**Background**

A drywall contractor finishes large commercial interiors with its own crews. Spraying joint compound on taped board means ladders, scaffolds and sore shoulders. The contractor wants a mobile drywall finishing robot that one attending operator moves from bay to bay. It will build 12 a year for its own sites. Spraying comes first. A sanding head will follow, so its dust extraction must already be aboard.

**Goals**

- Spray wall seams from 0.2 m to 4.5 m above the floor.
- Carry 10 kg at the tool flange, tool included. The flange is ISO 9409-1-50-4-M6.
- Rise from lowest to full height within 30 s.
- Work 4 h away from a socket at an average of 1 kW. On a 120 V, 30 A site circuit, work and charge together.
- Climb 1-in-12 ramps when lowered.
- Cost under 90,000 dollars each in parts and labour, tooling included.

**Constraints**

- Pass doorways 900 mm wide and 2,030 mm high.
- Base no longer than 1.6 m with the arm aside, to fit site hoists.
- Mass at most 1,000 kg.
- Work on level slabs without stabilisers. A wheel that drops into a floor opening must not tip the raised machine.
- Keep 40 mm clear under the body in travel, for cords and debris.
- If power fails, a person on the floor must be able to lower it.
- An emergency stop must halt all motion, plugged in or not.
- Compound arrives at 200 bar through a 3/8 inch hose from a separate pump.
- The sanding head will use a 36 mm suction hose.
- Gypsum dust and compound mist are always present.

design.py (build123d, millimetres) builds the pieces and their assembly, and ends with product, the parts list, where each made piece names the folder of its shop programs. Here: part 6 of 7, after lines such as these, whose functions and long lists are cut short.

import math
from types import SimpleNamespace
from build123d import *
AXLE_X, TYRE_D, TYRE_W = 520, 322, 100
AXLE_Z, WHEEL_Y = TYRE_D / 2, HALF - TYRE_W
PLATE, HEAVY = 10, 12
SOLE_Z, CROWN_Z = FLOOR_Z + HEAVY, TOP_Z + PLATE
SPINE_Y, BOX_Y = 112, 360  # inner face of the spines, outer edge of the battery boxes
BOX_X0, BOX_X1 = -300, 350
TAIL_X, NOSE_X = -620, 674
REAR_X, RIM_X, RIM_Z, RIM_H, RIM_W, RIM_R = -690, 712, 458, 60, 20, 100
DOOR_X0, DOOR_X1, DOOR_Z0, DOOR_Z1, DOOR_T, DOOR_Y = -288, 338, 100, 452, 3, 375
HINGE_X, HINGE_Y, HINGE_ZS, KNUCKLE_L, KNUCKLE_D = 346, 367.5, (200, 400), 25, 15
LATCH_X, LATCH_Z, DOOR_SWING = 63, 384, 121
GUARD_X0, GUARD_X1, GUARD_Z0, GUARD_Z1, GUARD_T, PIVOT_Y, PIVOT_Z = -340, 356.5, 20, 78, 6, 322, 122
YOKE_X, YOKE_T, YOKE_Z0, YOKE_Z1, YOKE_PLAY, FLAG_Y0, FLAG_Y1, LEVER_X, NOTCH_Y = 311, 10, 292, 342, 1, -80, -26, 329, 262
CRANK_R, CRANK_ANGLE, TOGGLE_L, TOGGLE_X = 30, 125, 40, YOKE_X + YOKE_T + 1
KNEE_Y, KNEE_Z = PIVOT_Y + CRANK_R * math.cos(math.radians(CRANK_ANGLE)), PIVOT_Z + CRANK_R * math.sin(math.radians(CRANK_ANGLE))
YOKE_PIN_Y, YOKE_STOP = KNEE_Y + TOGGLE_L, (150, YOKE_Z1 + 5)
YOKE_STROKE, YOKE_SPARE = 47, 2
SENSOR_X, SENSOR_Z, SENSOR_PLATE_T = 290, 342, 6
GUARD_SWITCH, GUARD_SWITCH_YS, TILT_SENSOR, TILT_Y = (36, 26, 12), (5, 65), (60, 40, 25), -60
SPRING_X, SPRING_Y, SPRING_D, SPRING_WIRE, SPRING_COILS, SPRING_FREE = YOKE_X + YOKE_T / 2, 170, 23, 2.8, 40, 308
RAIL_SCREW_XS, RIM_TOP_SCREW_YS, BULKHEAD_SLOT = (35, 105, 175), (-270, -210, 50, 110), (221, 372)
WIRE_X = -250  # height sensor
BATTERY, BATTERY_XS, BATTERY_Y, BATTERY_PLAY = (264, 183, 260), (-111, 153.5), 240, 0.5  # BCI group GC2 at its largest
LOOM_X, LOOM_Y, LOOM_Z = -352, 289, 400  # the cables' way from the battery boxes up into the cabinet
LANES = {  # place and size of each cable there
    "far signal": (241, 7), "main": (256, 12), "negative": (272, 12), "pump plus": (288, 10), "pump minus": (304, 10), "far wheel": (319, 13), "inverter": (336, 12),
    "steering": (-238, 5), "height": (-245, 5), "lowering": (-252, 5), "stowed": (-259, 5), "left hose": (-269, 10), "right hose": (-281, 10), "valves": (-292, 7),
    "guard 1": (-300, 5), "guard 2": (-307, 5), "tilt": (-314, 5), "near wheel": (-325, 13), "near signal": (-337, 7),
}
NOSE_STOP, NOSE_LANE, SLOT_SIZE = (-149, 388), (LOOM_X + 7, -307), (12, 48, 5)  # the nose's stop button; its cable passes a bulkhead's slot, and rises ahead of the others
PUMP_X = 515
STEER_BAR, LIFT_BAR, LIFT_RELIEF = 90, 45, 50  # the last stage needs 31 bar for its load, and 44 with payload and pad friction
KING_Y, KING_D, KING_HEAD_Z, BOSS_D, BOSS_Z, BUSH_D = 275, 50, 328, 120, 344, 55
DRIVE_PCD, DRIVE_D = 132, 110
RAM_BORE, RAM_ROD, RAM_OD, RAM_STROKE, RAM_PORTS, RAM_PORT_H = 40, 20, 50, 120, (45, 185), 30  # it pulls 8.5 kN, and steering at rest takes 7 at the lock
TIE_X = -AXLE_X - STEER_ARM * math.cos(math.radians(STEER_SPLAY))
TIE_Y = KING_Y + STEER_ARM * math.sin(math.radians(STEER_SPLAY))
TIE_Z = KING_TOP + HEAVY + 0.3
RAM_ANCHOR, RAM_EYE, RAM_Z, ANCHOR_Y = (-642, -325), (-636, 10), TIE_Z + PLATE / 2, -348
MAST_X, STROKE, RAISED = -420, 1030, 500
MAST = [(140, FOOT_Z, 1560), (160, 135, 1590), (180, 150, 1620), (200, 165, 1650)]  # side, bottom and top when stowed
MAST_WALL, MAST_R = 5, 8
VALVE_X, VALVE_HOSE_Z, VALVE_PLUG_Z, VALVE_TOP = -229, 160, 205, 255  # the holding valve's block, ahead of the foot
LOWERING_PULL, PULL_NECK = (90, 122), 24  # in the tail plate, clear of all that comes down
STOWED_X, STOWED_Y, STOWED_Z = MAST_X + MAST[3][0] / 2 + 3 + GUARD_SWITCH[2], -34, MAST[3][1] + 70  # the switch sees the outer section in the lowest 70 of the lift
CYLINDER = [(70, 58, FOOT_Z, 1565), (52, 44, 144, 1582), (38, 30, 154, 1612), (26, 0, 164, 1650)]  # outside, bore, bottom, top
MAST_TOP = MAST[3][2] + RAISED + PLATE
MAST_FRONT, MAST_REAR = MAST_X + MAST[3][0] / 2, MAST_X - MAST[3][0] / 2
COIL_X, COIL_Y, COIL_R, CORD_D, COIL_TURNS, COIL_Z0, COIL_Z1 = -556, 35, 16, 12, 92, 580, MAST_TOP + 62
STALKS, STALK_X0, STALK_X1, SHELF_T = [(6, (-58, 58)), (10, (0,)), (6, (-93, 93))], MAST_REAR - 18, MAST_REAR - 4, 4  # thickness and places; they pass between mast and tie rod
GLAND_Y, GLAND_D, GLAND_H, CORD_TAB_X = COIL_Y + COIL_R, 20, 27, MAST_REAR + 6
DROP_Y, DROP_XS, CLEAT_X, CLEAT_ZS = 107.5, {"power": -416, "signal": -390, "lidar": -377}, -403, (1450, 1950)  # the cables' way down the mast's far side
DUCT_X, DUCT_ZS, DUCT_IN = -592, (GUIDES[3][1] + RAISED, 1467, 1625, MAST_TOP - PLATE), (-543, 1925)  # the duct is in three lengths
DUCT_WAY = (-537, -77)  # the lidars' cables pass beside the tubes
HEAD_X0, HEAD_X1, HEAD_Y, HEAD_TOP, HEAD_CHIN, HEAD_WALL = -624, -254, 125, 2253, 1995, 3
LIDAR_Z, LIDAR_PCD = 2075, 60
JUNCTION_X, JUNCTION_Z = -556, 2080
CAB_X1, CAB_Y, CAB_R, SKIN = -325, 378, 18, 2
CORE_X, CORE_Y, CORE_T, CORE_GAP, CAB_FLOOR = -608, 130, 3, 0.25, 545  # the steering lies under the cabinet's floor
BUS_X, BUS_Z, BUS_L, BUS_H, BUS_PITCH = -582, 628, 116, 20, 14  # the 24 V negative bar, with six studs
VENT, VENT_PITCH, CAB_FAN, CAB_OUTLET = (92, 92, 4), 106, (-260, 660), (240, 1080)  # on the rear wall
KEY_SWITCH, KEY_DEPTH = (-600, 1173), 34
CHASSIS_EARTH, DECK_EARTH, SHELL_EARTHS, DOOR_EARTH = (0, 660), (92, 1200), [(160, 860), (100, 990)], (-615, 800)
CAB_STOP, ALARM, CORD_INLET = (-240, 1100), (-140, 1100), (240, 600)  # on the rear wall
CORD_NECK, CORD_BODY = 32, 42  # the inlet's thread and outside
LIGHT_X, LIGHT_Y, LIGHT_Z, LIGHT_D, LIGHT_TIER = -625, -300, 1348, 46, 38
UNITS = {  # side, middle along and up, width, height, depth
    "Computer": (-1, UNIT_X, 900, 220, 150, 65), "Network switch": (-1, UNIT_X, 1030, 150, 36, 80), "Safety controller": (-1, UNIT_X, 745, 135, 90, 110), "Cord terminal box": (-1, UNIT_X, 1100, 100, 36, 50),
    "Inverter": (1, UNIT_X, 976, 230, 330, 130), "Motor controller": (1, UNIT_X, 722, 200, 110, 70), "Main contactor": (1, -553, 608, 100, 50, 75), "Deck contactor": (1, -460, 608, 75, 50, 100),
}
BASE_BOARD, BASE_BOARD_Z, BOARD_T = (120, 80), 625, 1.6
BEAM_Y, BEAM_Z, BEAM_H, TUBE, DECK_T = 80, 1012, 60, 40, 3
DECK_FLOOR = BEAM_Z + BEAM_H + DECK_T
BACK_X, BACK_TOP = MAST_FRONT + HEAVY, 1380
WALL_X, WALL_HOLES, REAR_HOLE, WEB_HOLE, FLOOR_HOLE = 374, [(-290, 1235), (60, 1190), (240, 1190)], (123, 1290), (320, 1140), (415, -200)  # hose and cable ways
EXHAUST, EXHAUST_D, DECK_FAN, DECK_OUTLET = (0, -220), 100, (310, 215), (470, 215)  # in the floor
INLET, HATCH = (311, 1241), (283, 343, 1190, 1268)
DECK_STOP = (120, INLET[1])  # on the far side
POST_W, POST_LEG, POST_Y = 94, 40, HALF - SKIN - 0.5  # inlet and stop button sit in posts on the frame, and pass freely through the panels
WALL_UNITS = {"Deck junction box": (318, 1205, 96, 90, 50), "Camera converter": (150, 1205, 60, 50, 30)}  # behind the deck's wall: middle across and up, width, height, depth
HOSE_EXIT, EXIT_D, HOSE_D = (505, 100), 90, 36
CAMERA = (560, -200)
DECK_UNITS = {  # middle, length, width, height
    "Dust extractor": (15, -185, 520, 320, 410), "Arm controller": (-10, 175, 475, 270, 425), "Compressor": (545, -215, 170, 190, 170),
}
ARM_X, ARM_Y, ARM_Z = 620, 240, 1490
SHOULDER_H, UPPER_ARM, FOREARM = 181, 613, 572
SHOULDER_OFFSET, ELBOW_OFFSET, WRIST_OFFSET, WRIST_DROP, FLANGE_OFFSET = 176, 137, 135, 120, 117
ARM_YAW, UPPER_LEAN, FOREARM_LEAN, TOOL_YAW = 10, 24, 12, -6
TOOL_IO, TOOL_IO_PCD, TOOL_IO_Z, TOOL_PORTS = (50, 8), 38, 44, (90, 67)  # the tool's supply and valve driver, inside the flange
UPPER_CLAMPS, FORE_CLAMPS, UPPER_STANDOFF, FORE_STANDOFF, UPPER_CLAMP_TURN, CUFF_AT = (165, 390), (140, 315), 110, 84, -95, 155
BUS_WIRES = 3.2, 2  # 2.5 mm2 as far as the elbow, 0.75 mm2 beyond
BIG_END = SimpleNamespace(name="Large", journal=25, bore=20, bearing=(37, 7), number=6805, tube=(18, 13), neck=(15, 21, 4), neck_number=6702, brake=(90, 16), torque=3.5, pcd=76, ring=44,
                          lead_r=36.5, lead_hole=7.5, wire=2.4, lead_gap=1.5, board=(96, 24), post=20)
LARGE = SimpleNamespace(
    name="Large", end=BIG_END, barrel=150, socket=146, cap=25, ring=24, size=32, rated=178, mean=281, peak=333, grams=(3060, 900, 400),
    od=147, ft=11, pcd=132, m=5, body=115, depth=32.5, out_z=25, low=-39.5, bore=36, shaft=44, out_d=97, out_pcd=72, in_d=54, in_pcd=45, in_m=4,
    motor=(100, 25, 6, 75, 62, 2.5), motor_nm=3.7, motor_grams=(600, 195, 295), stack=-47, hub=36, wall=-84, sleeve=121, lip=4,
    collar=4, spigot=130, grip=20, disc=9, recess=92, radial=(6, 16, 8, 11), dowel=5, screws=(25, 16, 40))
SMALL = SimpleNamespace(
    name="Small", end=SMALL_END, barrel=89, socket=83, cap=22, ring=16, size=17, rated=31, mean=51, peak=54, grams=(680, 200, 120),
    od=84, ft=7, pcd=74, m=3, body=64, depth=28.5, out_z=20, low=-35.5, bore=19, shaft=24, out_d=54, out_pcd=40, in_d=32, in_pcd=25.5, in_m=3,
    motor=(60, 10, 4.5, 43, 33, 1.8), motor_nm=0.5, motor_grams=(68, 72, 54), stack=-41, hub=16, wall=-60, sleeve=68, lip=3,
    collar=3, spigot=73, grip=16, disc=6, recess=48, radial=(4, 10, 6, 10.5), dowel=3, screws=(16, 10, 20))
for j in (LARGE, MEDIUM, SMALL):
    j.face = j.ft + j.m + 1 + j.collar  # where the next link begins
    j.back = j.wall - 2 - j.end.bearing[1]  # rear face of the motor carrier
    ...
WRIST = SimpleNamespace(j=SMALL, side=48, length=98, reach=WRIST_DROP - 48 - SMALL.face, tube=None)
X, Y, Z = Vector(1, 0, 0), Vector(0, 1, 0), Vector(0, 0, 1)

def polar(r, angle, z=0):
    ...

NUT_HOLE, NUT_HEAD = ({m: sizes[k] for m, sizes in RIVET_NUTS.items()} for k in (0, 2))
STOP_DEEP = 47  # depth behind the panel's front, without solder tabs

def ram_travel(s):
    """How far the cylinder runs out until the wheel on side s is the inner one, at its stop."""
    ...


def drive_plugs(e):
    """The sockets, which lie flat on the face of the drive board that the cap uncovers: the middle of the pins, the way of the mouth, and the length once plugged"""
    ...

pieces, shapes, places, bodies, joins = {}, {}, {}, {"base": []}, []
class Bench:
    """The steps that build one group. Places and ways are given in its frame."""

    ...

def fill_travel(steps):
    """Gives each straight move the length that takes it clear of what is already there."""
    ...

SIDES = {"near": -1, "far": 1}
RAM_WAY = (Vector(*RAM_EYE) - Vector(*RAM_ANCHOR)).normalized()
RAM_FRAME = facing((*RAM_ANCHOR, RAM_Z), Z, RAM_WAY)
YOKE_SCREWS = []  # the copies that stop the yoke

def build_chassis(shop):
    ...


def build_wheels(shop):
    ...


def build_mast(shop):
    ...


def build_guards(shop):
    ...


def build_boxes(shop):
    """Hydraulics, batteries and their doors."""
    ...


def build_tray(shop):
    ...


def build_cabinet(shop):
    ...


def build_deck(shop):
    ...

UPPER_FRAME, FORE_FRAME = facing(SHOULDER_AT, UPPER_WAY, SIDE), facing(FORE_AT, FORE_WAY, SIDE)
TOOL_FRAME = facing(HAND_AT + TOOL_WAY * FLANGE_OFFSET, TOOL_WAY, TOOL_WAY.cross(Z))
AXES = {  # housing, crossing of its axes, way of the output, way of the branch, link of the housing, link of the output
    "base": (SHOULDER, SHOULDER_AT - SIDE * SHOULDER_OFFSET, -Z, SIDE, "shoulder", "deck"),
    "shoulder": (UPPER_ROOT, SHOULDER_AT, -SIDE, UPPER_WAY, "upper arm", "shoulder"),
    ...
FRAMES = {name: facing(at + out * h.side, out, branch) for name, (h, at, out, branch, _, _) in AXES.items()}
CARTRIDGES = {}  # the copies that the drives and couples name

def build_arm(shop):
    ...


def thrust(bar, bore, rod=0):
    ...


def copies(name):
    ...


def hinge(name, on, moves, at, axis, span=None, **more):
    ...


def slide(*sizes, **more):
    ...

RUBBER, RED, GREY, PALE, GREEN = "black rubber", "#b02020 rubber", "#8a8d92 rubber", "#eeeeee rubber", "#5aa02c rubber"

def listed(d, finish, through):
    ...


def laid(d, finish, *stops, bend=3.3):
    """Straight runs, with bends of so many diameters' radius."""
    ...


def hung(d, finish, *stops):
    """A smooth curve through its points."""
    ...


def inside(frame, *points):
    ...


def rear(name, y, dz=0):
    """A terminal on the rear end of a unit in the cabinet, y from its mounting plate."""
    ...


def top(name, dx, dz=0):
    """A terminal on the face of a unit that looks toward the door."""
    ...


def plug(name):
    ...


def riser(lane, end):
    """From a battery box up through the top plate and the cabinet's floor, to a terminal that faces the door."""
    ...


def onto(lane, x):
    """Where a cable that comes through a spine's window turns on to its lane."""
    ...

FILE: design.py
def base_cables():
    z, motor, valves, oil, port = SOLE_Z + BATTERY[2] + 22, PUMP_X - 68, PUMP_X - 125, RAM_Z + RAM_PORT_H, VALVE_HOSE_Z
    pole = lambda k, s, sign: Vector(BATTERY_XS[k] + 95 * sign, s * BATTERY_Y + 60 * sign, z)
    encoder, fuse, lane = inside(RAM_FRAME, (115, -17.7, 17.7))[0], pole(0, 1, -1) + Y * 32, {name: y for name, (y, _) in LANES.items()}
    sensors = [(Vector(SENSOR_X + SENSOR_PLATE_T + GUARD_SWITCH[2] / 2, y, SENSOR_Z + GUARD_SWITCH[1] / 2 + 6), 236, high) for y, high in zip(GUARD_SWITCH_YS, (379, 386))]
    sensors.append((Vector(SENSOR_X - TILT_SENSOR[2] / 2, TILT_Y, SENSOR_Z + TILT_SENSOR[1] / 2 + 6), 226, 393))
    stowed, safety = Vector(STOWED_X - GUARD_SWITCH[2] / 2, STOWED_Y, STOWED_Z + GUARD_SWITCH[1] / 2 + 6), rear("Safety controller", 60, 30) + X * UNITS["Safety controller"][3]
    gutter, (pull_y, pull_z) = SPINE_Y - 6, LOWERING_PULL
    nose, slot = top("Safety controller", 16, 5), -BULKHEAD_SLOT[0]

    def wheel(side, what, end, out):
        """2 x 6 mm2 to the motor, and a cable of its own to brake and encoder."""
        s, (y, d) = SIDES[side], LANES[f"{side} {what}"]
        start = riser(f"far {what}", end)[:0:-1] if s > 0 else [end, (-650, end.Y, end.Z), (-650, y, end.Z), (LOOM_X, y, end.Z)]
        return laid(d, RUBBER, *start, (LOOM_X, y, 425 + out), (-415, y - s * 25, 400 + out), (-440, s * 200, 385 + out), f"{side} knuckle", (-490, s * (185 - out), 320 + out / 2), (-AXLE_X, s * (188 - out), AXLE_Z + DRIVE_D / 2 - out / 2))

    return [
        *[laid(12, RUBBER, pole(0, s, 1), (sum(BATTERY_XS) / 2, s * BATTERY_Y, z + 14), pole(1, s, -1)) for s in (-1, 1)],
        laid(12, RUBBER, pole(1, -1, 1), (225, -135, z - 10), (225, 135, z - 10), pole(1, 1, 1)),
        laid(12, RED, fuse - X * 6, onto("main", -225), *riser("main", top("Main contactor", 32))),
        laid(12, RED, fuse + X * 6, (-185, 255, LOOM_Z + 22), (-185, lane["inverter"], LOOM_Z + 22), onto("inverter", -260), *riser("inverter", top("Inverter", 48, -125))),
        laid(12, RUBBER, pole(0, -1, -1), (-150, -200, z + 4), (-150, lane["negative"], z + 4), onto("negative", -240), *riser("negative", top("Motor controller", 32, 20))),
        *[laid(10, finish, (motor, y, 448), (385, mid, 450), (335, mid, 396), (x, mid, 396), onto(name, x), *riser(name, top("Motor controller", dx, -30)))
          for finish, y, mid, x, name, dx in ((RED, -25, -8, 190, "pump plus", -16), (RUBBER, 25, 25, 220, "pump minus", -48))],
        wheel("far", "wheel", top("Motor controller", 0, -5), 0), wheel("far", "signal", top("Motor controller", 64, -5), 16),
        wheel("near", "wheel", rear("Motor controller", 35, 26), 0), wheel("near", "signal", rear("Motor controller", 35, 42), 16),
        laid(14, RUBBER, (valves - 14, 0, port), (VALVE_X + 40, 0, port)),  # lift hose
        *[laid(10, RUBBER, (valves - 14, y, port), (x, y, port), (x, y, 396), onto(name, x), (LOOM_X, lane[name], LOOM_Z), (LOOM_X, lane[name], oil), (-480, lane[name], oil),
               "steering barrel", *inside(RAM_FRAME, (elbow, -80, RAM_PORT_H), (elbow, -22, RAM_PORT_H)))
          for y, x, name, elbow in ((-45, 130, "left hose", RAM_PORTS[1]), (45, 165, "right hose", RAM_PORTS[0]))],
        laid(7, GREY, (valves, -66, 178), (200, -66, 178), (200, -66, 396), onto("valves", 200), *riser("valves", plug("valves"))),
        laid(5, GREY, (VALVE_X + 14, -33, VALVE_PLUG_Z), (-130, -33, VALVE_PLUG_Z), (-130, -33, 396), onto("lowering", -130), *riser("lowering", plug("lowering"))),
        laid(5, GREY, stowed, stowed + Z * 20, (-110, STOWED_Y - 12, stowed.Z + 20), (-110, STOWED_Y - 12, 396), onto("stowed", -110), *riser("stowed", safety)[:2], (LOOM_X, safety.Y, safety.Z), safety),
        laid(5, RUBBER, (VALVE_X, 0, VALVE_TOP), (VALVE_X, 0, VALVE_TOP + 55), (VALVE_X, gutter, VALVE_TOP + 55), (VALVE_X, gutter, pull_z - 12), (STALK_X0, gutter, pull_z - 12), (TAIL_X + PULL_NECK + 14, pull_y, pull_z),
             (TAIL_X + PULL_NECK, pull_y, pull_z), bend=10),  # the lowering handle's pull cable, under all that moves
        laid(5, GREY, (WIRE_X + 25, -20, 420), (-175, -20, 396), onto("height", -175), *riser("height", plug("height"))),
        laid(5, GREY, "steering barrel", encoder, "base", (-480, -215, encoder.Z), (-400, lane["steering"], encoder.Z), (LOOM_X, lane["steering"], encoder.Z), *riser("steering", plug("steering"))[1:]),
        *[laid(5, GREY, start, (start.X, start.Y, high), (x, start.Y, high), (x, -140, high), (x, -200, high + 18), (x, lane[name], high + 18), onto(name, 100), *riser(name, top("Safety controller", 16, dz)))
          for (start, x, high), name, dz in zip(sensors, ("guard 1", "guard 2", "tilt"), (-25, -10, 20))],
        laid(5, GREY, (NOSE_X - STOP_DEEP, *NOSE_STOP), (560, *NOSE_STOP), (400, slot, 385), (265, slot, 385), (265, -326, 408), (*NOSE_LANE, 407), (*NOSE_LANE, nose.Z),
             (nose.X, NOSE_LANE[1], nose.Z), nose),  # the nose's stop button
    ]


def cabinet_cables():
    def loop(d, finish, a, b, x):
        return laid(d, finish, a, (x, a.Y, a.Z), (x, b.Y, b.Z), b)

    def bow(d, finish, a, b, y):
        return laid(d, finish, a, (a.X, y, a.Z), (b.X, y, b.Z), b)

    def to_board(d, finish, a, x, name, y, pin=0):
        b = plug(name) + X * pin
        return laid(d, finish, a, (x, a.Y, a.Z), (x, y, b.Z), (b.X, y, b.Z), b)

    def strap(*points):
        return laid(3.5, GREEN, *points)

    def from_bus(k, d, y, x, end):
        """From stud k of the negative bus, out to y and back to x, to a terminal on a unit's rear end."""
        return laid(d, RUBBER, stud(k), (BUS_X, y, stud(k).Z), (x, y, stud(k).Z), (x, end.Y, end.Z), end)

    def stud(k):
        return Vector(BUS_X, -CORE_Y - CORE_T - BUS_H, BUS_Z + (k - 2.5) * BUS_PITCH)

    lamp, light, key, lock = Vector(LIGHT_X, LIGHT_Y, LIGHT_Z - 22), plug("light"), Vector(KEY_SWITCH[0], KEY_DEPTH - CAB_Y, KEY_SWITCH[1]), rear("Main contactor", 36, -15)
    wall, mains, coils, trip = REAR_X + SKIN, top("Inverter", -100, -60), top("Deck contactor", -16, 18), rear("Safety controller", 25, -25)
    can, board = rear("Motor controller", 20), plug("motors")
    post, (lower, upper) = Vector(wall + 9, CHASSIS_EARTH[0], CHASSIS_EARTH[1] + 18), (Vector(wall + 4, y, z - 18) for y, z in SHELL_EARTHS)
    return [
        loop(12, RED, rear("Main contactor", 60), rear("Motor controller", 60, -30), -648),
        bow(12, RUBBER, top("Motor controller", -80, 30), top("Inverter", -80, -125), 320),
        laid(9, RUBBER, (wall + 30, *CORD_INLET), (-625, *CORD_INLET), (mains.X, 300, 680), (mains.X, 300, mains.Z), mains),
        bow(9, RUBBER, top("Inverter", 0, -125), top("Deck contactor", 16, 18), 352),
        *[loop(4, RED, rear("Main contactor", 36 - 12 * k, 20 - 5 * k), rear(name, 15, -12), -677 + 6 * k) for k, name in enumerate(("Network switch", "Computer", "Safety controller"))],
        to_board(4, RED, rear("Main contactor", 12, -15), -626, "supply", -215, -2),
        from_bus(0, 7, -185, -639, rear("Motor controller", 55, 4)),
        from_bus(1, 4, -200, -654, rear("Main contactor", 44, -4)),
        *[from_bus(k, 4, y, x, rear(name, 27, -12)) for k, y, x, name in ((3, -196, -634, "Network switch"), (4, -184, -618, "Computer"), (5, -170, -610, "Safety controller"))],
        bow(4, RUBBER, stud(2), plug("supply") + X * 2, -226),
        loop(4, RED, rear("Main contactor", 46, 15), rear("Inverter", 50, -125), -619),
        loop(5, GREY, rear("Safety controller", 12, -35), rear("Main contactor", 24, -15), -620),
        laid(5, GREY, trip, (-614, trip.Y, trip.Z), (-614, 252, 662), (coils.X, 252, 662), (coils.X, 252, coils.Z), coils),
        loop(5, GREY, Vector(REAR_X + STOP_DEEP, *CAB_STOP), rear("Safety controller", 95, 25), -612),
        loop(4, GREY, Vector(wall + 30, *ALARM), rear("Safety controller", 80, 35), -643),
        *[loop(2, finish, Vector(REAR_X + 39, CAB_FAN[0] + 44, CAB_FAN[1] + 40 + k), rear("Safety controller", 90, k - 10), -620) for k, finish in ((1.5, RED), (-1.5, RUBBER))],
        laid(5, GREY, key, key + Y * 44, (-660, key.Y + 70, 1020), (-660, 100, 800), (-666, 100, 735), (-646, 100, 690), (-646, 100, lock.Z), (-646, lock.Y, lock.Z), lock),
        strap((wall + 22, CORD_INLET[0] - CORD_BODY / 2, CORD_INLET[1]), (wall + 8, 60, CORD_INLET[1]), (wall + 8, 60, post.Z + 35), post + Z * 35, post),
        strap(post, post + Z * 45, lower - Z * 45, lower),
        strap(lower, lower - Z * 20, lower + (0, 40, -20), upper + (0, 40, -20), upper - Z * 20, upper),
        *[strap(lower, lower - Z * 14, (wall + 22, lower.Y, DOOR_EARTH[1]), (wall + 22, s * 300, DOOR_EARTH[1]), (DOOR_EARTH[0] - 34, s * 366, DOOR_EARTH[1]), (DOOR_EARTH[0] - 18, s * (CAB_Y - 3.5), DOOR_EARTH[1])) for s in (-1, 1)],
        loop(6, GREY, rear("Computer", 45, 40), rear("Network switch", 45), -622),
        loop(6, GREY, rear("Network switch", 68), rear("Cord terminal box", 42, -8), -592),
        bow(7, GREY, top("Safety controller", -32, 30), top("Cord terminal box", -32), -275),
        laid(5, GREY, can, (-632, can.Y, can.Z), (-632, -100, 600), (-632, -170, board.Z - 16), (board.X - 25, -186, board.Z - 16), (board.X, -186, board.Z), board),
        bow(5, GREY, top("Computer", 48, -50), plug("computer"), -280),
        bow(5, GREY, top("Safety controller", -16, -25), plug("stop"), -264),
        laid(5, GREY, lamp, (lamp.X, lamp.Y, light.Z + 20), (light.X, -220, light.Z), light),
    ]


def coil(s, start, end):
    """A coiled cord on side s: from a unit in the cabinet to its gland in the core wall, up its tubes to the gland on the mast's cap, and on."""
    below, above = (laid(CORD_D, RUBBER, *stops)["through"] for stops in ([*start, (CORE_X + 10, s * GLAND_Y, COIL_Z0)], ["deck", (CORD_TAB_X - 10, s * GLAND_Y, COIL_Z1), *end]))
    rise, carriers, turns = (COIL_Z1 - COIL_Z0) / COIL_TURNS, ["base"] * 3 + ["second mast"] * 2 + ["third mast"] * 2 + ["deck"] * 3, []
    on = [carriers[9 * k // (4 * COIL_TURNS)] for k in range(4 * COIL_TURNS + 1)]
    for k, body in enumerate(on):  # all turns open alike; here each mast section carries its share, and the cord stretches along the tubes between them
        way = polar(2 * math.pi * COIL_R, -90 * s * k, rise) if set(on[max(k - 1, 0):k + 2]) == {body} else Z
        turns.append((body, polar(COIL_R, 90 * s * (1 - k), COIL_Z0 + rise * k / 4) + (COIL_X, s * COIL_Y), way))
    return listed(CORD_D, RUBBER, [(body, Vector(p), Vector(way)) for body, p, way in below + turns + above])


def wall_unit(name, dy, dz):
    """A terminal on the face of a unit behind the deck's wall."""
    y, z, _, _, d = WALL_UNITS[name]
    return Vector(WALL_X - NUT_HEAD[5] - d, y + dy, z + dz)


def mast_cables():
    wall, over, bend = MAST[3][0] / 2 - MAST_R, MAST_TOP + 25, CORE_X - GLAND_H - 40
    controller = DECK_UNITS["Arm controller"][0] - DECK_UNITS["Arm controller"][2] / 2
    power, signal = top("Deck contactor", -16, -18), rear("Cord terminal box", 18)

    def down(name, dz):
        """Down the mast's far side, through the cleats, toward the window in the deck's rear wall."""
        return (DROP_XS[name], DROP_Y, over if name == "lidar" else COIL_Z1), (DROP_XS[name], DROP_Y, REAR_HOLE[1] + dz), (MAST_FRONT, REAR_HOLE[0], REAR_HOLE[1] + dz)

    def to_junction(name, dz, end):
        z = REAR_HOLE[1] + dz
        return *down(name, dz), (controller - 11, REAR_HOLE[0], z), (controller - 11, 345, z), (170, 345, z), (265, end.Y, end.Z), end

    def up_duct(dx, dy, dz):
        """In at the duct's grommet, and up beside the tubes."""
        (x, z), (u, v) = DUCT_IN, DUCT_WAY
        return (x + dx, y + 4, z + dz), (x + dx, v + dy, z + dz), (u + dx, v + dy, DUCT_ZS[3] - 30), (u + dx, v + dy, over + 3 - 2 * dx)

    y = -wall - 30
    return [
        coil(1, [power, (power.X, 275, power.Z), (-600, 275, COIL_Z0 - 12), (bend, 190, COIL_Z0 - 12), (bend, GLAND_Y, COIL_Z0)],
             [(CORD_TAB_X + 48, GLAND_Y, COIL_Z1), *down("power", -14), (controller, REAR_HOLE[0], REAR_HOLE[1] - 14)]),
        coil(-1, [signal, (-630, signal.Y, signal.Z), (-630, -GLAND_Y, 1030), (-630, -GLAND_Y, 850), (bend, -GLAND_Y, 750), (bend, -GLAND_Y, COIL_Z0)],
             [(CORD_TAB_X + 60, -GLAND_Y, COIL_Z1), *to_junction("signal", 0, wall_unit("Deck junction box", 16, 20))]),
        laid(5, PALE, "deck", (JUNCTION_X - 15, y, JUNCTION_Z - 44), (JUNCTION_X - 15, y, 1990), *up_duct(-3, 2, -3), (-505, -98, over + 9), (-460, -98, over + 9), (MAST_X, 0, over + 9), (MAST_X, 0, HEAD_TOP)),
        laid(5, PALE, "deck", (JUNCTION_X + 15, y, JUNCTION_Z - 44), (JUNCTION_X + 15, y, 1990), *up_duct(0, -3, 4), (-500, -106, over + 3), (-320, -106, over + 3), (-285, 0, over), (-285, 0, LIDAR_Z), (HEAD_X1, 0, LIDAR_Z)),
        laid(5, PALE, "deck", (JUNCTION_X + 50, y, JUNCTION_Z), (JUNCTION_X + 82, y, JUNCTION_Z), (JUNCTION_X + 76, y, 1985), *up_duct(3, 2, -3), (-500, -98, over - 3), (DROP_XS["lidar"], -98, over - 3),
             *to_junction("lidar", 13, wall_unit("Deck junction box", 16, 35))),
        laid(1, "steel", (WIRE_X, 0, CROWN_Z + 12), "deck", (WIRE_X, 0, DECK_FLOOR - DECK_T)),  # the height sensor's draw wire
    ]


def front_of(name):
    return DECK_UNITS[name][0] + DECK_UNITS[name][2] / 2


def deck_cables():
    def bow(d, finish, a, b, x):
        return laid(d, finish, "deck", a, (x, a.Y, a.Z), (x, b.Y, b.Z), b)

    def to_camera(d, finish, start, back, side):
        (u, v), low = FLOOR_HOLE, BEAM_Z - 4
        return laid(d, finish, "deck", start, (back, start.Y, start.Z), (back, y - 8, z + 2 * side), (u + side, y - 8, z + 2 * side), (u + side, v, z + 2 * side), (u + side, v, low + side), (CAMERA[0] - 48, v, low + side))

    x, (y, z), compressor = front_of("Arm controller"), WALL_HOLES[1], DECK_UNITS["Compressor"]
    junction = lambda dy, dz: wall_unit("Deck junction box", dy, dz)
    button, stop = Vector(DECK_STOP[0], POST_Y - STOP_DEEP, DECK_STOP[1]), junction(-16, 35)
    return [
        laid(8, RUBBER, "deck", (x, 60, WEB_HOLE[1]), (WEB_HOLE[0], 60, WEB_HOLE[1]), (WEB_HOLE[0], -100, WEB_HOLE[1]), (front_of("Dust extractor"), -100, WEB_HOLE[1])),
        laid(7, RUBBER, "deck", (x, y + 8, z - 12), (compressor[0], y + 8, z - 12), (compressor[0], compressor[1] + compressor[3] / 2, z - 12)),
        laid(3.5, GREEN, "deck", (BACK_X + PLATE + 3, DECK_EARTH[0], DECK_EARTH[1] + 18), (BACK_X + PLATE + 3, DECK_EARTH[0], DECK_EARTH[1] + 45), (x - DECK_UNITS["Arm controller"][2], DECK_EARTH[0], DECK_EARTH[1] + 45)),
        bow(4, RUBBER, junction(-40, 12), wall_unit("Camera converter", 16, 12), 300),
        to_camera(4, RUBBER, wall_unit("Camera converter", -16, -12), 320, -2.4),
        to_camera(5, GREY, junction(-40, 0), 285, 2.4),
        *[laid(2, finish, "deck", junction(dy, -38), (DECK_FAN[0] - 40, junction(dy, 0).Y, junction(dy, -38).Z), (DECK_FAN[0] - 40, lead, DECK_FLOOR + 60), (DECK_FAN[0] - 40, lead, DECK_FLOOR + 36))
          for dy, lead, finish in ((-37, DECK_FAN[1] + 44, RED), (-40, DECK_FAN[1] + 41, RUBBER))],
        *[laid(5, GREY, "deck", end, (x, end.Y, end.Z)) for end in (junction(-16, 0), junction(-16, -15))],  # the arm controller's Ethernet, and its stop input
        laid(5, GREY, "deck", button, button - Y * 17, (x + 20, button.Y - 17, button.Z), stop - X * 30, stop),
    ]


def socket(j, name, shift=0):
    """A wire's way through its plug on a drive board, from the contact to the plug's back."""
    pins, way, length = drive_plugs(j.end)[name]
    return [pins + way * out + Z.cross(way) * shift + Z * (j.board_z - BOARD_T - 3) for out in (2, length)]


def bus_end(axis, name, k, d):
    """Wire k of the bus, from its plug into the cable tube, or round the board's rim to the housing's branch."""
    h = AXES[axis][0]
    j, side = h.j, Z.cross(drive_plugs(h.j.end)[name][1]) * (k * d)
    start = socket(j, f"{name} CAN") if k > 0 and j.end is BIG_END else socket(j, name, k * d)
    beside = side + X * max(j.end.board[0] / 2 + j.end.lead_gap * d, min(j.sleeve, j.motor[0] + 8) / 2 + d)
    return inside(FRAMES[axis], *start, *([side + Z * start[0].Z] if name == "tube" else [beside + Z * (j.board_z - BOARD_T - 2.2 * d), beside - Z * h.side]))


def joint_leads(axis):
    """The motor's three wires, and the flat leads of brake and encoders, go round the rim of the board."""
    j, link, leads = AXES[axis][0].j, AXES[axis][4], []
    e, plugs = j.end, drive_plugs(j.end)
    for name, d, finish, shifts, z in (("motor", e.wire, RED, (-1, 0, 1), j.stack - j.motor[1] - j.motor[2]), ("brake", 1.5, RUBBER, (0,), j.brake_back), ("encoder", 1.5, GREY, (0,), None)):
        way = plugs[name][1]
        rim = way * (e.board[0] / 2 + e.lead_gap * d)
        start = [way * e.lead_r + Z * z, way * e.lead_r + Z * (j.brake_back - 7), rim + Z * (j.brake_back - 10)] if z else [way * r + Z * (j.brake_back - 2) for r in (e.ring / 2 + 10.3, rim.length)]
        for k in shifts:
            side = Z.cross(way) * (k * d)
            leads.append(laid(d, finish, link, *inside(FRAMES[axis], *[p + side for p in (*start, rim + Z * (j.board_z - BOARD_T - 2.2 * d))], *socket(j, name, k * d)[::-1])))
    return leads


def arm_cables():
    cables, (big, small), (y, z) = [lead for axis in AXES for lead in joint_leads(axis)], BUS_WIRES, WALL_HOLES[2]
    for k, finish in ((-1, RED), (0, RUBBER), (1, GREY)):
        tube, branch = (lambda axis, d, name=name: bus_end(axis, name, k, d) for name in ("tube", "branch"))
        cables += [
            laid(big, finish, "deck", (front_of("Arm controller"), y + k * big, z), (ARM_X, y + k * big, z), "shoulder", *tube("base", big)[::-1]),
            laid(big, finish, "shoulder", *branch("base", big), "upper arm", *tube("shoulder", big)[::-1]),
            laid(big, finish, "upper arm", *branch("shoulder", big), *inside(UPPER_FRAME, (k * big, 0, UPPER_ARM / 2)), *branch("elbow", big)[::-1]),
            laid(small, finish, "upper arm", *tube("elbow", small), "forearm", *inside(FORE_FRAME, (0, k * small, 0)), *branch("wrist 1", small)[::-1]),
            laid(small, finish, "forearm", *tube("wrist 1", small), "first wrist", *branch("wrist 2", small)[::-1]),
            laid(small, finish, "first wrist", *tube("wrist 2", small), "second wrist", *branch("wrist 3", small)[::-1]),
            laid(small, finish, "second wrist", *tube("wrist 3", small), "tool", *inside(FRAMES["wrist 3"], (k * small, 0, TOOL_IO_Z - TOOL_IO[1]))),
        ]
    ports = [[polar(r, angle, TOOL_IO_Z - TOOL_IO[1] / 2 + WRIST.side - FLANGE_OFFSET) for r in (TOOL_IO[0] / 2, SMALL.socket / 2, SMALL.socket / 2 + 6)] for angle in TOOL_PORTS]
    return cables + [
        hung(5, RUBBER, "tool", *inside(TOOL_FRAME, *ports[0], (-8, 72, -29), (-70, 122, -30), (-135, 125, -10), (-140, 85, 10), (-80, 70, 18), (-35, 74, 30), (-25, 74, 52), (-25, 74, 66))),
        hung(4, RUBBER, "tool", *inside(TOOL_FRAME, *ports[1], (20, 72, -30), (-15, 122, -25), (15, 135, -5), (58, 85, 10), (54, 32, 20), (38, 11, 34), (35, 7, 50), (35, 7, 60))),
    ]


def hoses():
    """The dust hose, with the compound hose (1/4 inch, 280 bar), the gun's air line and the tool sensor's Ethernet tied behind it. These three hang in a loop of about a metre over the wrists."""
    rings = [polar(UPPER_STANDOFF, UPPER_CLAMP_TURN, z + dz) for z in UPPER_CLAMPS for dz in (-15, 15)]
    # About 780 of dust hose lie between the holders at the elbow, so that it bends on three diameters with the arm folded either way
    loop = [*inside(UPPER_FRAME, (-55, -106, 624), (-92, -83, 724)), "forearm", *inside(FORE_FRAME, (-6, -52, -143), (-60, -83, -106), (-91, -79, -43), (-93, -43, 22), (-85, -7, 85)),
            *inside(FORE_FRAME, *[(-FORE_STANDOFF, 0, z) for z in (FORE_CLAMPS[0] - 15, CUFF_AT + 35)])]
    climb = ["deck", (*HOSE_EXIT, 1348), (590, 92, 1384), (680, 80, 1388), "shoulder", (770, 80, 1425), (835, 95, 1510), "upper arm", (828, 150, 1660), *inside(UPPER_FRAME, *rings, (-26, -110, 515)), *loop]
    top_of_arm = len(climb) - len(loop)

    def beside(low, up, over):
        """Beside the dust hose: on the deck, up the arm, over the elbow."""
        shift = lambda k: low if 1 < k < 6 else up if k < top_of_arm else (Vector(up) + over) / 2 if k == top_of_arm else over
        return [p if isinstance(p, str) else Vector(p) + shift(k) for k, p in enumerate(climb[:-3])]

    compressor, (y, z), data = DECK_UNITS["Compressor"], WALL_HOLES[0], wall_unit("Deck junction box", -40, 24)
    down = lambda v: [*inside(FORE_FRAME, *[(x, y - v, z) for x, y, z in ((-FORE_STANDOFF, 0, FORE_CLAMPS[0]), (-FORE_STANDOFF, 0, FORE_CLAMPS[1] + 40), (-90, -55, 520), (-72, -65, 690), (-15, -80, 770))]),
                      "second wrist", *inside(TOOL_FRAME, (-135, 10, v - 24), (-112, -130, v + 8))]
    return [
        hung(HOSE_D, "#1b1b1f rubber", "deck", (front_of("Dust extractor"), -90, 1296), (WALL_X, -35, 1295), (445, 55, 1292), *climb),
        hung(13, RUBBER, "deck", (INLET[0], DECK_T + 28 - POST_Y, INLET[1]), (WALL_X, y + 2, z), (415, y + 40, z), (425, -20, 1250), (452, 105, 1296), *beside((-10, 27, 0), (-23, 22, 0), (4, 36, -6)), *down(34),
             "tool", *inside(TOOL_FRAME, (-48, -178, 70), (0, -110, 80), (0, -40, 80))),
        hung(4, RUBBER, "deck", (500, compressor[1] + compressor[3] / 2, 1210), (490, -40, 1225), (475, 100, 1275), *beside((-20, 20, 16), (-27, 8, 0), (-9, 45, -2)), *down(46), "tool", *inside(TOOL_FRAME, (-40, -188, 82), (28, -110, 82), (35, -18, 80))),
        hung(5, GREY, "deck", data, data - X * 25, (272, 240, data.Z), (272, 110, 1220), (315, WALL_HOLES[1][0] + 6, 1206), (WALL_X + 20, WALL_HOLES[1][0] + 6, 1204), (435, 118, 1275), *beside((-26, 27, 19), (-35, 12, 0), (-14, 50, 2)), *down(54),
             "tool", *inside(TOOL_FRAME, (-70, -160, 90), (-62, -90, 105), (-90, 30, 105), (-72, 68, 105), (-50, 70, 105))),
    ]


if __name__ == "__main__":
    shop = Bench("base")
    for build in (build_chassis, build_guards, build_boxes, build_wheels, build_mast, build_tray, build_cabinet, build_deck, build_arm):
        build(shop)
    fill_travel(shop.steps)

    assembly = Compound(children=[
        *copies("Floor plate"),  # Floor plate
        *copies("Spine"),  # Spine
        *copies("Rear bulkhead"),  # Rear bulkhead
        *copies("Front bulkhead"),  # Front bulkhead
        *copies("Axle web"),  # Axle web
        *copies("Stub axle"),  # Stub axle
        *copies("Kingpin boss"),  # Kingpin boss
        *copies("Tail plate"),  # Tail plate
        *copies("Battery frame"),  # Battery frame
        *copies("Sensor plate"),  # Sensor plate
        *copies("Guard stop"),  # Guard stop
        *copies("Near nose side"),  # Near nose side
        *copies("Far nose side"),  # Far nose side
        *copies("Front plate"),  # Front plate
        *copies("Stop plate"),  # Stop plate
        *copies("Top plate"),  # Top plate
        *copies("Front strap"),  # Front strap
        *copies("Rear post"),  # Rear post
        *copies("Well gusset"),  # Well gusset
        *copies("Anchor foot"),  # Anchor foot
        *copies("Ram anchor"),  # Ram anchor
        *copies("Steering stop"),  # Steering stop
        *copies("Bumper"),  # Bumper
        *copies("Rim"),  # Rim
        *copies("Rim horn"),  # Rim horn
        *copies("Lashing eye"),  # Lashing eye
        *copies("Latch tab"),  # Latch tab
        *copies("Hinge knuckle"),  # Hinge knuckle
        *copies("Rim strip"),  # Rim strip
        *copies("Rim plug"),  # Rim plug
        *copies("Kingpin bush"),  # Kingpin bush
        *copies("Edge trim 114x44"),  # Edge trim 114x44
        *copies("Edge trim 180x160"),  # Edge trim 180x160
        *copies("Edge trim 12x48"),  # Edge trim 12x48
        *copies("Steering bush"),  # Steering bush
        *copies("Ballast"),  # Ballast
        *copies("Cap screw M10x40, thread lock"),  # Cap screw M10x40, thread lock
        *copies("Button screw M8x10, thread lock"),  # Button screw M8x10, thread lock
        *copies("Rivet nut M4"),  # Rivet nut M4
        *copies("Button screw M4x8, thread lock"),  # Button screw M4x8, thread lock
        *copies("Pothole guard"),  # Pothole guard
        *copies("Guard ear"),  # Guard ear
        *copies("Guard lever"),  # Guard lever
        *copies("Guard link"),  # Guard link
        *copies("Dowel 12x16"),  # Dowel 12x16
        *copies("Dowel 12x24"),  # Dowel 12x24
        *copies("Guard switch"),  # Guard switch
        *copies("Tilt sensor"),  # Tilt sensor
        *copies("Button screw M4x12, thread lock"),  # Button screw M4x12, thread lock
        *copies("Cap screw M10x12, thread lock"),  # Cap screw M10x12, thread lock
        *copies("Guard spring"),  # Guard spring
        *copies("Guard yoke"),  # Guard yoke
        *copies("Hydraulic power unit"),  # Hydraulic power unit
        *copies("Cap screw M8x25, thread lock"),  # Cap screw M8x25, thread lock
        *copies("Battery"),  # Battery
        *copies("Battery bar"),  # Battery bar
        *copies("Side door"),  # Side door
        *copies("Door pull"),  # Door pull
        *copies("Door knuckle"),  # Door knuckle
        *copies("Hinge pin"),  # Hinge pin
        *copies("Door pad"),  # Door pad
        *copies("Door lock barrel"),  # Door lock barrel
        *copies("Door lock plug"),  # Door lock plug
        *copies("Door lock cam"),  # Door lock cam
        *copies("Door lock nut"),  # Door lock nut
        *copies("Battery rod"),  # Battery rod
        *copies("Nut M8, thread lock"),  # Nut M8, thread lock
        *copies("Button screw M5x6, thread lock"),  # Button screw M5x6, thread lock
        *copies("Terminal fuse"),  # Terminal fuse
        *copies("Wheel drive case"),  # Wheel drive case
        *copies("Wheel drive hub"),  # Wheel drive hub
        *copies("Tyre"),  # Tyre
        *copies("Wheel rim"),  # Wheel rim
        *copies("Wheel bearing cone"),  # Wheel bearing cone
        *copies("Wheel bearing cup"),  # Wheel bearing cup
        *copies("Axle washer"),  # Axle washer
        *copies("Hub cap"),  # Hub cap
        *copies("Hub seal"),  # Hub seal
        *copies("Ram pin"),  # Ram pin
        *copies("Dowel 10x24"),  # Dowel 10x24
        *copies("Bearing spacer"),  # Bearing spacer
        *copies("Link pin"),  # Link pin
        *copies("Kingpin"),  # Kingpin
        *copies("Knuckle plate"),  # Knuckle plate
        *copies("Knuckle gusset"),  # Knuckle gusset
        *copies("Front hub"),  # Front hub
        *copies("Wheel arc"),  # Wheel arc
        *copies("Near steering arm"),  # Near steering arm
        *copies("Countersunk screw M8x25, thread lock"),  # Countersunk screw M8x25, thread lock
        *copies("Bolt M12x25, thread lock"),  # Bolt M12x25, thread lock
        *copies("Bolt M12x20, thread lock"),  # Bolt M12x20, thread lock
        *copies("Far steering arm"),  # Far steering arm
        *copies("Steering cylinder barrel"),  # Steering cylinder barrel
        *copies("Steering cylinder rod"),  # Steering cylinder rod
        *copies("Tie rod"),  # Tie rod
        *copies("Washer M8"),  # Washer M8
        *copies("Button screw M8x12, thread lock"),  # Button screw M8x12, thread lock
        *copies("Nut M12"),  # Nut M12
        *copies("Lift cylinder barrel"),  # Lift cylinder barrel
        *copies("Lift cylinder first stage"),  # Lift cylinder first stage
        *copies("Lift cylinder second stage"),  # Lift cylinder second stage
        *copies("Lift cylinder rod"),  # Lift cylinder rod
        *copies("Wear pad"),  # Wear pad
        *copies("Wear plug"),  # Wear plug
        *copies("Inner mast section"),  # Inner mast section
        *copies("Mast foot"),  # Mast foot
        *copies("Switch post"),  # Switch post
        *copies("Inner guide stalk"),  # Inner guide stalk
        *copies("Inner guide shelf"),  # Inner guide shelf
        *copies("Cap screw M8x30, thread lock"),  # Cap screw M8x30, thread lock
        *copies("Cap screw M12x30, thread lock"),  # Cap screw M12x30, thread lock
        *copies("Holding valve"),  # Holding valve
        *copies("Lowering handle"),  # Lowering handle
        *copies("Stowed switch"),  # Stowed switch
        *copies("Second mast section"),  # Second mast section
        *copies("Second guide stalk"),  # Second guide stalk
        *copies("Second guide shelf"),  # Second guide shelf
        *copies("Second mast cap"),  # Second mast cap
        *copies("Second mast wiper"),  # Second mast wiper
        *copies("Cap screw M6x16, thread lock"),  # Cap screw M6x16, thread lock
        *copies("Third mast section"),  # Third mast section
        *copies("Third guide stalk"),  # Third guide stalk
        *copies("Third guide shelf"),  # Third guide shelf
        *copies("Third mast cap"),  # Third mast cap
        *copies("Third mast wiper"),  # Third mast wiper
        *copies("Outer mast section"),  # Outer mast section
        *copies("Mast cap"),  # Mast cap
        *copies("Cord tab"),  # Cord tab
        *copies("Duct plate"),  # Duct plate
        *copies("Carriage plate"),  # Carriage plate
        *copies("Mast rib"),  # Mast rib
        *copies("Mast tab"),  # Mast tab
        *copies("Mast fin"),  # Mast fin
        *copies("Lower cable duct"),  # Lower cable duct
        *copies("Middle cable duct"),  # Middle cable duct
        *copies("Cable duct"),  # Cable duct
        *copies("Button screw M5x5, thread lock"),  # Button screw M5x5, thread lock
        *copies("Grommet 30"),  # Grommet 30
        *copies("Grommet 20"),  # Grommet 20
        *copies("Outer mast wiper"),  # Outer mast wiper
        *copies("Nut M20, thread lock"),  # Nut M20, thread lock
        *copies("Cord gland"),  # Cord gland
        *copies("Cord gland nut"),  # Cord gland nut
        *copies("Inner guide tube"),  # Inner guide tube
        *copies("Inner guide ring"),  # Inner guide ring
        *copies("Second guide tube"),  # Second guide tube
        *copies("Second guide ring"),  # Second guide ring
        *copies("Third guide tube"),  # Third guide tube
        *copies("Third guide ring"),  # Third guide ring
        *copies("Outer guide tube"),  # Outer guide tube
        *copies("Outer guide ring"),  # Outer guide ring
        *copies("Cord cleat"),  # Cord cleat
        *copies("Button screw M5x20, thread lock"),  # Button screw M5x20, thread lock
        *copies("Tray"),  # Tray
        *copies("Long tray rail"),  # Long tray rail
        *copies("Cross tray rail"),  # Cross tray rail
        *copies("Height sensor"),  # Height sensor
        *copies("Button screw M5x10, thread lock"),  # Button screw M5x10, thread lock
        *copies("Pump cover"),  # Pump cover
        *copies("Nose rail"),  # Nose rail
        *copies("Core foot"),  # Core foot
        *copies("Cabinet floor"),  # Cabinet floor
        *copies("Blanking plug"),  # Blanking plug
        *copies("Near core wall"),  # Near core wall
        *copies("Near cable entry"),  # Near cable entry
        *copies("Rivet nut M5"),  # Rivet nut M5
        *copies("Far core wall"),  # Far core wall
        *copies("Far cable entry"),  # Far cable entry
        *copies("Cap screw M6x12, thread lock"),  # Cap screw M6x12, thread lock
        *copies("Middle steering cover"),  # Middle steering cover
        *copies("Steering cover"),  # Steering cover
        *copies("Negative bus"),  # Negative bus
        *copies("Earth lug"),  # Earth lug
        *copies("Computer"),  # Computer
        *copies("Button screw M5x14, thread lock"),  # Button screw M5x14, thread lock
        *copies("Network switch"),  # Network switch
        *copies("Safety controller"),  # Safety controller
        *copies("Inverter"),  # Inverter
        *copies("Motor controller"),  # Motor controller
        *copies("Cord terminal box"),  # Cord terminal box
        *copies("Main contactor"),  # Main contactor
        *copies("Deck contactor"),  # Deck contactor
        *copies("Standoff M3x10"),  # Standoff M3x10
        *copies("Base board"),  # Base board
        *copies("Cap screw M3x6, thread lock"),  # Cap screw M3x6, thread lock
        *copies("Lower cabinet shell"),  # Lower cabinet shell
        *copies("Cord inlet"),  # Cord inlet
        *copies("Inlet back"),  # Inlet back
        *copies("Upper cabinet shell"),  # Upper cabinet shell
        *copies("Earth stud"),  # Earth stud
        *copies("Nut M5, thread lock"),  # Nut M5, thread lock
        *copies("Filter fan"),  # Filter fan
        *copies("Button screw M4x16, nylon patch"),  # Button screw M4x16, nylon patch
        *copies("Outlet filter"),  # Outlet filter
        *copies("Stop button body"),  # Stop button body
        *copies("Stop button head"),  # Stop button head
        *copies("Stop button nut"),  # Stop button nut
        *copies("Stop button contacts"),  # Stop button contacts
        *copies("Stop cover"),  # Stop cover
        *copies("Stop cover gasket"),  # Stop cover gasket
        *copies("Stop cable gland"),  # Stop cable gland
        *copies("Motion alarm"),  # Motion alarm
        *copies("Alarm back"),  # Alarm back
        *copies("Key switch"),  # Key switch
        *copies("Key switch nut"),  # Key switch nut
        *copies("Lid seal"),  # Lid seal
        *copies("Button screw M5x8, thread lock"),  # Button screw M5x8, thread lock
        *copies("Kick panel"),  # Kick panel
        *copies("Cabinet door"),  # Cabinet door
        *copies("Door gasket"),  # Door gasket
        *copies("Well seal"),  # Well seal
        *copies("Cup washer"),  # Cup washer
        *copies("Button screw M4x16, thread lock"),  # Button screw M4x16, thread lock
        *copies("Near cabinet lid"),  # Near cabinet lid
        *copies("Tower light base"),  # Tower light base
        *copies("Tower light green"),  # Tower light green
        *copies("Tower light amber"),  # Tower light amber

        *copies("Tower light red"),  # Tower light red
        *copies("Far cabinet lid"),  # Far cabinet lid
        *copies("Tapping screw 4.2x13"),  # Tapping screw 4.2x13
        *copies("Deck back plate"),  # Deck back plate
        *copies("Deck beam"),  # Deck beam
        *copies("Outrigger"),  # Outrigger
        *copies("Deck cross tube"),  # Deck cross tube
        *copies("Deck floor"),  # Deck floor
        *copies("Deck web"),  # Deck web
        *copies("Deck wall"),  # Deck wall
        *copies("Panel post"),  # Panel post
        *copies("Near rear wall"),  # Near rear wall
        *copies("Far rear wall"),  # Far rear wall
        *copies("Pedestal"),  # Pedestal
        *copies("Pedestal cap"),  # Pedestal cap
        *copies("Hood rest"),  # Hood rest
        *copies("Grommet 40"),  # Grommet 40
        *copies("Grommet 16"),  # Grommet 16
        *copies("Grommet 50"),  # Grommet 50
        *copies("Edge trim 26x50"),  # Edge trim 26x50
        *copies("Rivet nut M6"),  # Rivet nut M6
        *copies("Deck junction box"),  # Deck junction box
        *copies("Camera converter"),  # Camera converter
        *copies("Deck camera"),  # Deck camera
        *copies("Cap screw M10x20, thread lock"),  # Cap screw M10x20, thread lock
        *copies("Dust extractor"),  # Dust extractor
        *copies("Button screw M6x16, thread lock"),  # Button screw M6x16, thread lock
        *copies("Arm controller"),  # Arm controller
        *copies("Compressor"),  # Compressor
        *copies("Deck buffer"),  # Deck buffer
        *copies("Small deck buffer"),  # Small deck buffer
        *copies("Front skirt"),  # Front skirt
        *copies("Near skirt corner"),  # Near skirt corner
        *copies("Near skirt"),  # Near skirt
        *copies("Far skirt corner"),  # Far skirt corner
        *copies("Far skirt"),  # Far skirt
        *copies("Compound inlet"),  # Compound inlet
        *copies("Inlet union"),  # Inlet union
        *copies("Far side panel"),  # Far side panel
        *copies("Near side panel"),  # Near side panel
        *copies("Hatch"),  # Hatch
        *copies("Deck top"),  # Deck top
        *copies("Cover block"),  # Cover block
        *copies("Hood"),  # Hood
        *copies("Hood block"),  # Hood block
        *copies("Hood magnet"),  # Hood magnet
        *copies("Fascia tape"),  # Fascia tape
        *copies("Hood fascia"),  # Hood fascia
        *copies("Hood grip"),  # Hood grip
        *copies("Mast junction box"),  # Mast junction box
        *copies("Mast head"),  # Mast head
        *copies("Washer M6"),  # Washer M6
        *copies("Top lidar"),  # Top lidar
        *copies("Top lidar window"),  # Top lidar window
        *copies("Cap screw M4x10, thread lock"),  # Cap screw M4x10, thread lock
        *copies("Front lidar"),  # Front lidar
        *copies("Front lidar window"),  # Front lidar window
        *copies("Large reducer housing"),  # Large reducer housing
        *copies("Large reducer output"),  # Large reducer output
        *copies("Large reducer input"),  # Large reducer input
        *copies("Large motor stator"),  # Large motor stator
        *copies("Large motor windings"),  # Large motor windings
        *copies("Large motor rotor"),  # Large motor rotor
        *copies("Large joint seal"),  # Large joint seal
        *copies("Large cap gasket"),  # Large cap gasket
        *copies("Dowel 5x10"),  # Dowel 5x10
        *copies("Large motor carrier"),  # Large motor carrier
        *copies("Large rotor shaft"),  # Large rotor shaft
        *copies("Large output flange"),  # Large output flange
        *copies("Large cable tube"),  # Large cable tube
        *copies("Large joint cap"),  # Large joint cap
        *copies("Medium reducer housing"),  # Medium reducer housing
        *copies("Medium reducer output"),  # Medium reducer output
        *copies("Medium reducer input"),  # Medium reducer input
        *copies("Medium motor stator"),  # Medium motor stator
        *copies("Medium motor windings"),  # Medium motor windings
        *copies("Medium motor rotor"),  # Medium motor rotor
        *copies("Medium joint seal"),  # Medium joint seal
        *copies("Medium cap gasket"),  # Medium cap gasket
        *copies("Dowel 4x10"),  # Dowel 4x10
        *copies("Medium motor carrier"),  # Medium motor carrier
        *copies("Medium rotor shaft"),  # Medium rotor shaft
        *copies("Medium output flange"),  # Medium output flange
        *copies("Medium cable tube"),  # Medium cable tube
        *copies("Medium joint cap"),  # Medium joint cap
        *copies("Small reducer housing"),  # Small reducer housing
        *copies("Small reducer output"),  # Small reducer output
        *copies("Small reducer input"),  # Small reducer input
        *copies("Small motor stator"),  # Small motor stator
        *copies("Small motor windings"),  # Small motor windings
        *copies("Small motor rotor"),  # Small motor rotor
        *copies("Small joint seal"),  # Small joint seal
        *copies("Small cap gasket"),  # Small cap gasket
        *copies("Dowel 3x8"),  # Dowel 3x8
        *copies("Small motor carrier"),  # Small motor carrier
        *copies("Small rotor shaft"),  # Small rotor shaft
        *copies("Small output flange"),  # Small output flange
        *copies("Small cable tube"),  # Small cable tube
        *copies("Small joint cap"),  # Small joint cap
        *copies("Large bearing inner ring"),  # Large bearing inner ring
        *copies("Large bearing outer ring"),  # Large bearing outer ring
        *copies("Large tube bearing inner ring"),  # Large tube bearing inner ring
        *copies("Large tube bearing outer ring"),  # Large tube bearing outer ring
        *copies("Large brake body"),  # Large brake body
        *copies("Large brake disc"),  # Large brake disc
        *copies("Large motor encoder ring"),  # Large motor encoder ring
        *copies("Large output encoder ring"),  # Large output encoder ring
        *copies("Large encoder reader"),  # Large encoder reader
        *copies("Large drive board"),  # Large drive board
        *copies("Small bearing inner ring"),  # Small bearing inner ring
        *copies("Small bearing outer ring"),  # Small bearing outer ring
        *copies("Small tube bearing inner ring"),  # Small tube bearing inner ring
        *copies("Small tube bearing outer ring"),  # Small tube bearing outer ring
        *copies("Small brake body"),  # Small brake body
        *copies("Small brake disc"),  # Small brake disc
        *copies("Small motor encoder ring"),  # Small motor encoder ring
        *copies("Small output encoder ring"),  # Small output encoder ring
        *copies("Small encoder reader"),  # Small encoder reader
        *copies("Small drive board"),  # Small drive board
        *copies("Arm plate"),  # Arm plate
        *copies("Dowel 8x20"),  # Dowel 8x20
        *copies("Arm foot"),  # Arm foot
        *copies("Shoulder housing"),  # Shoulder housing
        *copies("Upper arm tube"),  # Upper arm tube
        *copies("Upper arm hose holder"),  # Upper arm hose holder
        *copies("Upper arm holder knob"),  # Upper arm holder knob
        *copies("Upper arm housing"),  # Upper arm housing
        *copies("Elbow housing"),  # Elbow housing
        *copies("Forearm tube"),  # Forearm tube
        *copies("Forearm hose holder"),  # Forearm hose holder
        *copies("Forearm holder knob"),  # Forearm holder knob
        *copies("Hose cuff"),  # Hose cuff
        *copies("Forearm root"),  # Forearm root
        *copies("Forearm housing"),  # Forearm housing
        *copies("Wrist housing"),  # Wrist housing
        *copies("Cap screw M4x40, thread lock"),  # Cap screw M4x40, thread lock
        *copies("Cap screw M3x20, thread lock"),  # Cap screw M3x20, thread lock
        *copies("Cap screw M5x25, thread lock"),  # Cap screw M5x25, thread lock
        *copies("Cap screw M5x16, thread lock"),  # Cap screw M5x16, thread lock
        *copies("Cap screw M3x10, thread lock"),  # Cap screw M3x10, thread lock
        *copies("Standoff M3x20"),  # Standoff M3x20
        *copies("Standoff M3x45"),  # Standoff M3x45
        *copies("Standoff M3x14"),  # Standoff M3x14
        *copies("Cap screw M3x30, thread lock"),  # Cap screw M3x30, thread lock
        *copies("Cap screw M4x20, thread lock"),  # Cap screw M4x20, thread lock
        *copies("Cap screw M4x12, thread lock"),  # Cap screw M4x12, thread lock
        *copies("Standoff M3x22"),  # Standoff M3x22
        *copies("Cap screw M3x16, thread lock"),  # Cap screw M3x16, thread lock
        *copies("Standoff M3x21"),  # Standoff M3x21
        *copies("Standoff M3x13"),  # Standoff M3x13
        *copies("Button screw M5x16, thread lock"),  # Button screw M5x16, thread lock
        *copies("Button screw M4x10, thread lock"),  # Button screw M4x10, thread lock
        *copies("Tool flange"),  # Tool flange
        *copies("Tool module"),  # Tool module
        *copies("Cap screw M3x12, thread lock"),  # Cap screw M3x12, thread lock
        *copies("Button screw M3x8"),  # Button screw M3x8
        *copies("Dowel 6x12"),  # Dowel 6x12
        *copies("Tool coupler"),  # Tool coupler
        *copies("Tool bracket"),  # Tool bracket
        *copies("Cap screw M6x30, thread lock"),  # Cap screw M6x30, thread lock
        *copies("Coupler handle"),  # Coupler handle
        *copies("Spray gun"),  # Spray gun
        *copies("Cap screw M5x12, thread lock"),  # Cap screw M5x12, thread lock
        *copies("Tool sensor"),  # Tool sensor
        *copies("Gun valve"),  # Gun valve
        *copies("Cap screw M4x30, thread lock"),  # Cap screw M4x30, thread lock
        *copies("Tip guard"),  # Tip guard
        *copies("Pedestal sleeve"),  # Pedestal sleeve
        *copies("Shoulder sleeve"),  # Shoulder sleeve
        *copies("Upper arm sleeve"),  # Upper arm sleeve
        *copies("Forearm sleeve"),  # Forearm sleeve
        *copies("Wrist sleeve"),  # Wrist sleeve
    ])

    FOLDED = 180 - UPPER_LEAN - FOREARM_LEAN  # the elbow's bend
    LIFTS = [("lift 1", "base", "second mast"), ("lift 2", "second mast", "third mast"), ("lift 3", "third mast", "deck")]
    STAGES = ["Lift cylinder barrel-1", "Lift cylinder first stage-1", "Lift cylinder second stage-1", "Lift cylinder rod-1"]
    LINKS = ["deck", "shoulder", "upper arm", "forearm", "first wrist", "second wrist", "tool"]
    product = {
        "name": "Drywall finishing robot",
        "yearly": 12,
        "pieces": pieces,
        "bodies": bodies,
        "joins": joins,
        "joints": [
            *[hinge(f"{side} kingpin", "base", f"{side} knuckle", (-AXLE_X, s * KING_Y, BOSS_Z), Z) for side, s in SIDES.items()],
            hinge("tie rod", "far knuckle", "tie rod", (TIE_X, TIE_Y, TIE_Z), Z),
            hinge("steering barrel", "base", "steering barrel", (*RAM_ANCHOR, RAM_Z), Z),
            slide("steer", "steering barrel", "steering rod", (*RAM_EYE, RAM_Z), RAM_WAY, (ram_travel(-1), ram_travel(1))),
            *[hinge(f"{side} rear wheel", f"{side} knuckle", f"{side} rear wheel", (-AXLE_X, s * (WHEEL_Y + TYRE_W / 2), AXLE_Z), Y) for side, s in SIDES.items()],
            *[hinge(f"{side} front wheel", "base", f"{side} front wheel", (AXLE_X, s * (WHEEL_Y + TYRE_W / 2), AXLE_Z), Y) for side, s in SIDES.items()],
            slide("guard yoke", "base", "guard yoke", (SPRING_X, 0, YOKE_Z0), Z, (-YOKE_STROKE, 0)),
            *[hinge(f"{side} guard", "base", f"{side} guard", (BOX_X1, s * PIVOT_Y, PIVOT_Z), X * -s) for side, s in SIDES.items()],
            *[hinge(f"{side} guard link", "guard yoke", f"{side} guard link", (TOGGLE_X + GUARD_T / 2, s * YOKE_PIN_Y, KNEE_Z), X) for side, s in SIDES.items()],
            *[hinge(f"{side} door", "base", f"{side} door", (HINGE_X, s * HINGE_Y, HINGE_ZS[0]), Z * -s, (0, DOOR_SWING), after={f"{side} lock": 90}, holds_by="hand") for side, s in SIDES.items()],
            *[hinge(f"{side} lock", f"{side} door", f"{side} lock", (LATCH_X, s * DOOR_Y, LATCH_Z), Y * s, (0, 90), holds_by=[f"Door lock barrel-{k}", f"Door lock plug-{k}"])
              for k, (side, s) in enumerate(SIDES.items(), 1)],
            slide(*LIFTS[0], (MAST_X, 0, 1200), Z, (-RAISED, STROKE - RAISED), after={"guard yoke": -YOKE_STROKE}),
            *[slide(*lift, (MAST_X, 0, 1200), Z, (0, STROKE)) for lift in LIFTS[1:]],
            # The arm's own ranges; with the hoses on, the controller keeps to less than a turn
            *[hinge(axis, LINKS[k], LINKS[k + 1], FRAMES[axis].position, AXES[axis][2], (-160 - FOLDED, 160 - FOLDED) if axis == "elbow" else (-360, 360)) for k, axis in enumerate(AXES)],
            *[hinge(f"{axis} rotor", link, f"{axis} rotor", FRAMES[axis].position, out) for axis, (_, _, out, _, link, _) in AXES.items()],
        ],
        "loops": [{"between": ["tie rod", "near knuckle"], "at": [TIE_X, -TIE_Y, TIE_Z], "axis": [0, 0, 1]}, {"between": ["steering rod", "tie rod"], "at": [*RAM_EYE, RAM_Z], "axis": [0, 0, 1]},
                  *[{"between": [f"{side} guard link", f"{side} guard"], "at": [TOGGLE_X + GUARD_T / 2, s * KNEE_Y, KNEE_Z], "axis": [1, 0, 0]} for side, s in SIDES.items()]],
        "springs": [{"copy": f"Guard spring-{k}", "from": ["base", [SPRING_X, s * SPRING_Y, SOLE_Z]], "to": ["guard yoke", [SPRING_X, s * SPRING_Y, YOKE_Z0]]} for k, s in enumerate((-1, 1), 1)],
        "couples": [{"follows": f"{axis} rotor", "drive": axis, "ratio": 100 if k < 2 else -100, "between": list(CARTRIDGES[axis][2:]), "unit": True} for k, axis in enumerate(AXES)],
        "stops": [*[{"joint": name, "at": at, "between": STAGES[k:k + 2]} for k, (name, _, _) in enumerate(LIFTS) for at in ((0, STROKE) if k else (-RAISED, STROKE - RAISED))],
                  *[{"joint": "steer", "at": ram_travel(s), "between": [f"{side.title()} steering arm-1", f"Steering stop-{k}"]} for k, (side, s) in enumerate(SIDES.items(), 1)],
                  {"joint": "guard yoke", "at": 0, "between": ["Guard yoke-1", YOKE_SCREWS[0]]}, {"joint": "guard yoke", "at": -YOKE_STROKE, "between": ["Guard yoke-1", "Spine-1"]}],
        "drives": [
            *[{"joint": f"{side} rear wheel", "by": [f"Wheel drive case-{k}", f"Wheel drive hub-{k}"], "rated": 80, "peak": 200, "speed": 316, "brake": True} for k, side in enumerate(SIDES, 1)],
            {"joint": "steer", "by": ["Steering cylinder barrel-1", "Steering cylinder rod-1"], "rated": thrust(STEER_BAR, RAM_BORE, RAM_ROD), "peak": thrust(STEER_BAR, RAM_BORE), "speed": 40, "brake": True},
            *[{"joint": name, "by": STAGES[k:k + 2], "rated": thrust(LIFT_BAR, CYLINDER[k][1]), "peak": thrust(LIFT_RELIEF, CYLINDER[k][1]), "speed": speed, "brake": True}
              for k, ((name, _, _), speed) in enumerate(zip(LIFTS, (105, 185, 400)))],
            *[{"joint": axis, "by": list(CARTRIDGES[axis][:2]), "rated": min(h.j.mean, round(80 * h.j.motor_nm)), "peak": h.j.peak, "speed": 120 if h.j is LARGE else 180, "brake": True} for axis, (h, *_) in AXES.items()],
        ],
        "tools": [{"on": "Tool flange-1", "at": list(TOOL_FRAME.position), "payload_kg": 10}],  # the spray tool's own weight counts toward it
        "tolerances": {"together": [[f"{side.title()} steering arm", "Kingpin"] for side in SIDES]},
        "rolls": {"along": [1, 0, 0], "wheels": [[f"{side} {end} wheel", f"Tyre-{2 * k + n + 1}"] for k, side in enumerate(SIDES) for n, end in enumerate(("rear", "front"))]},
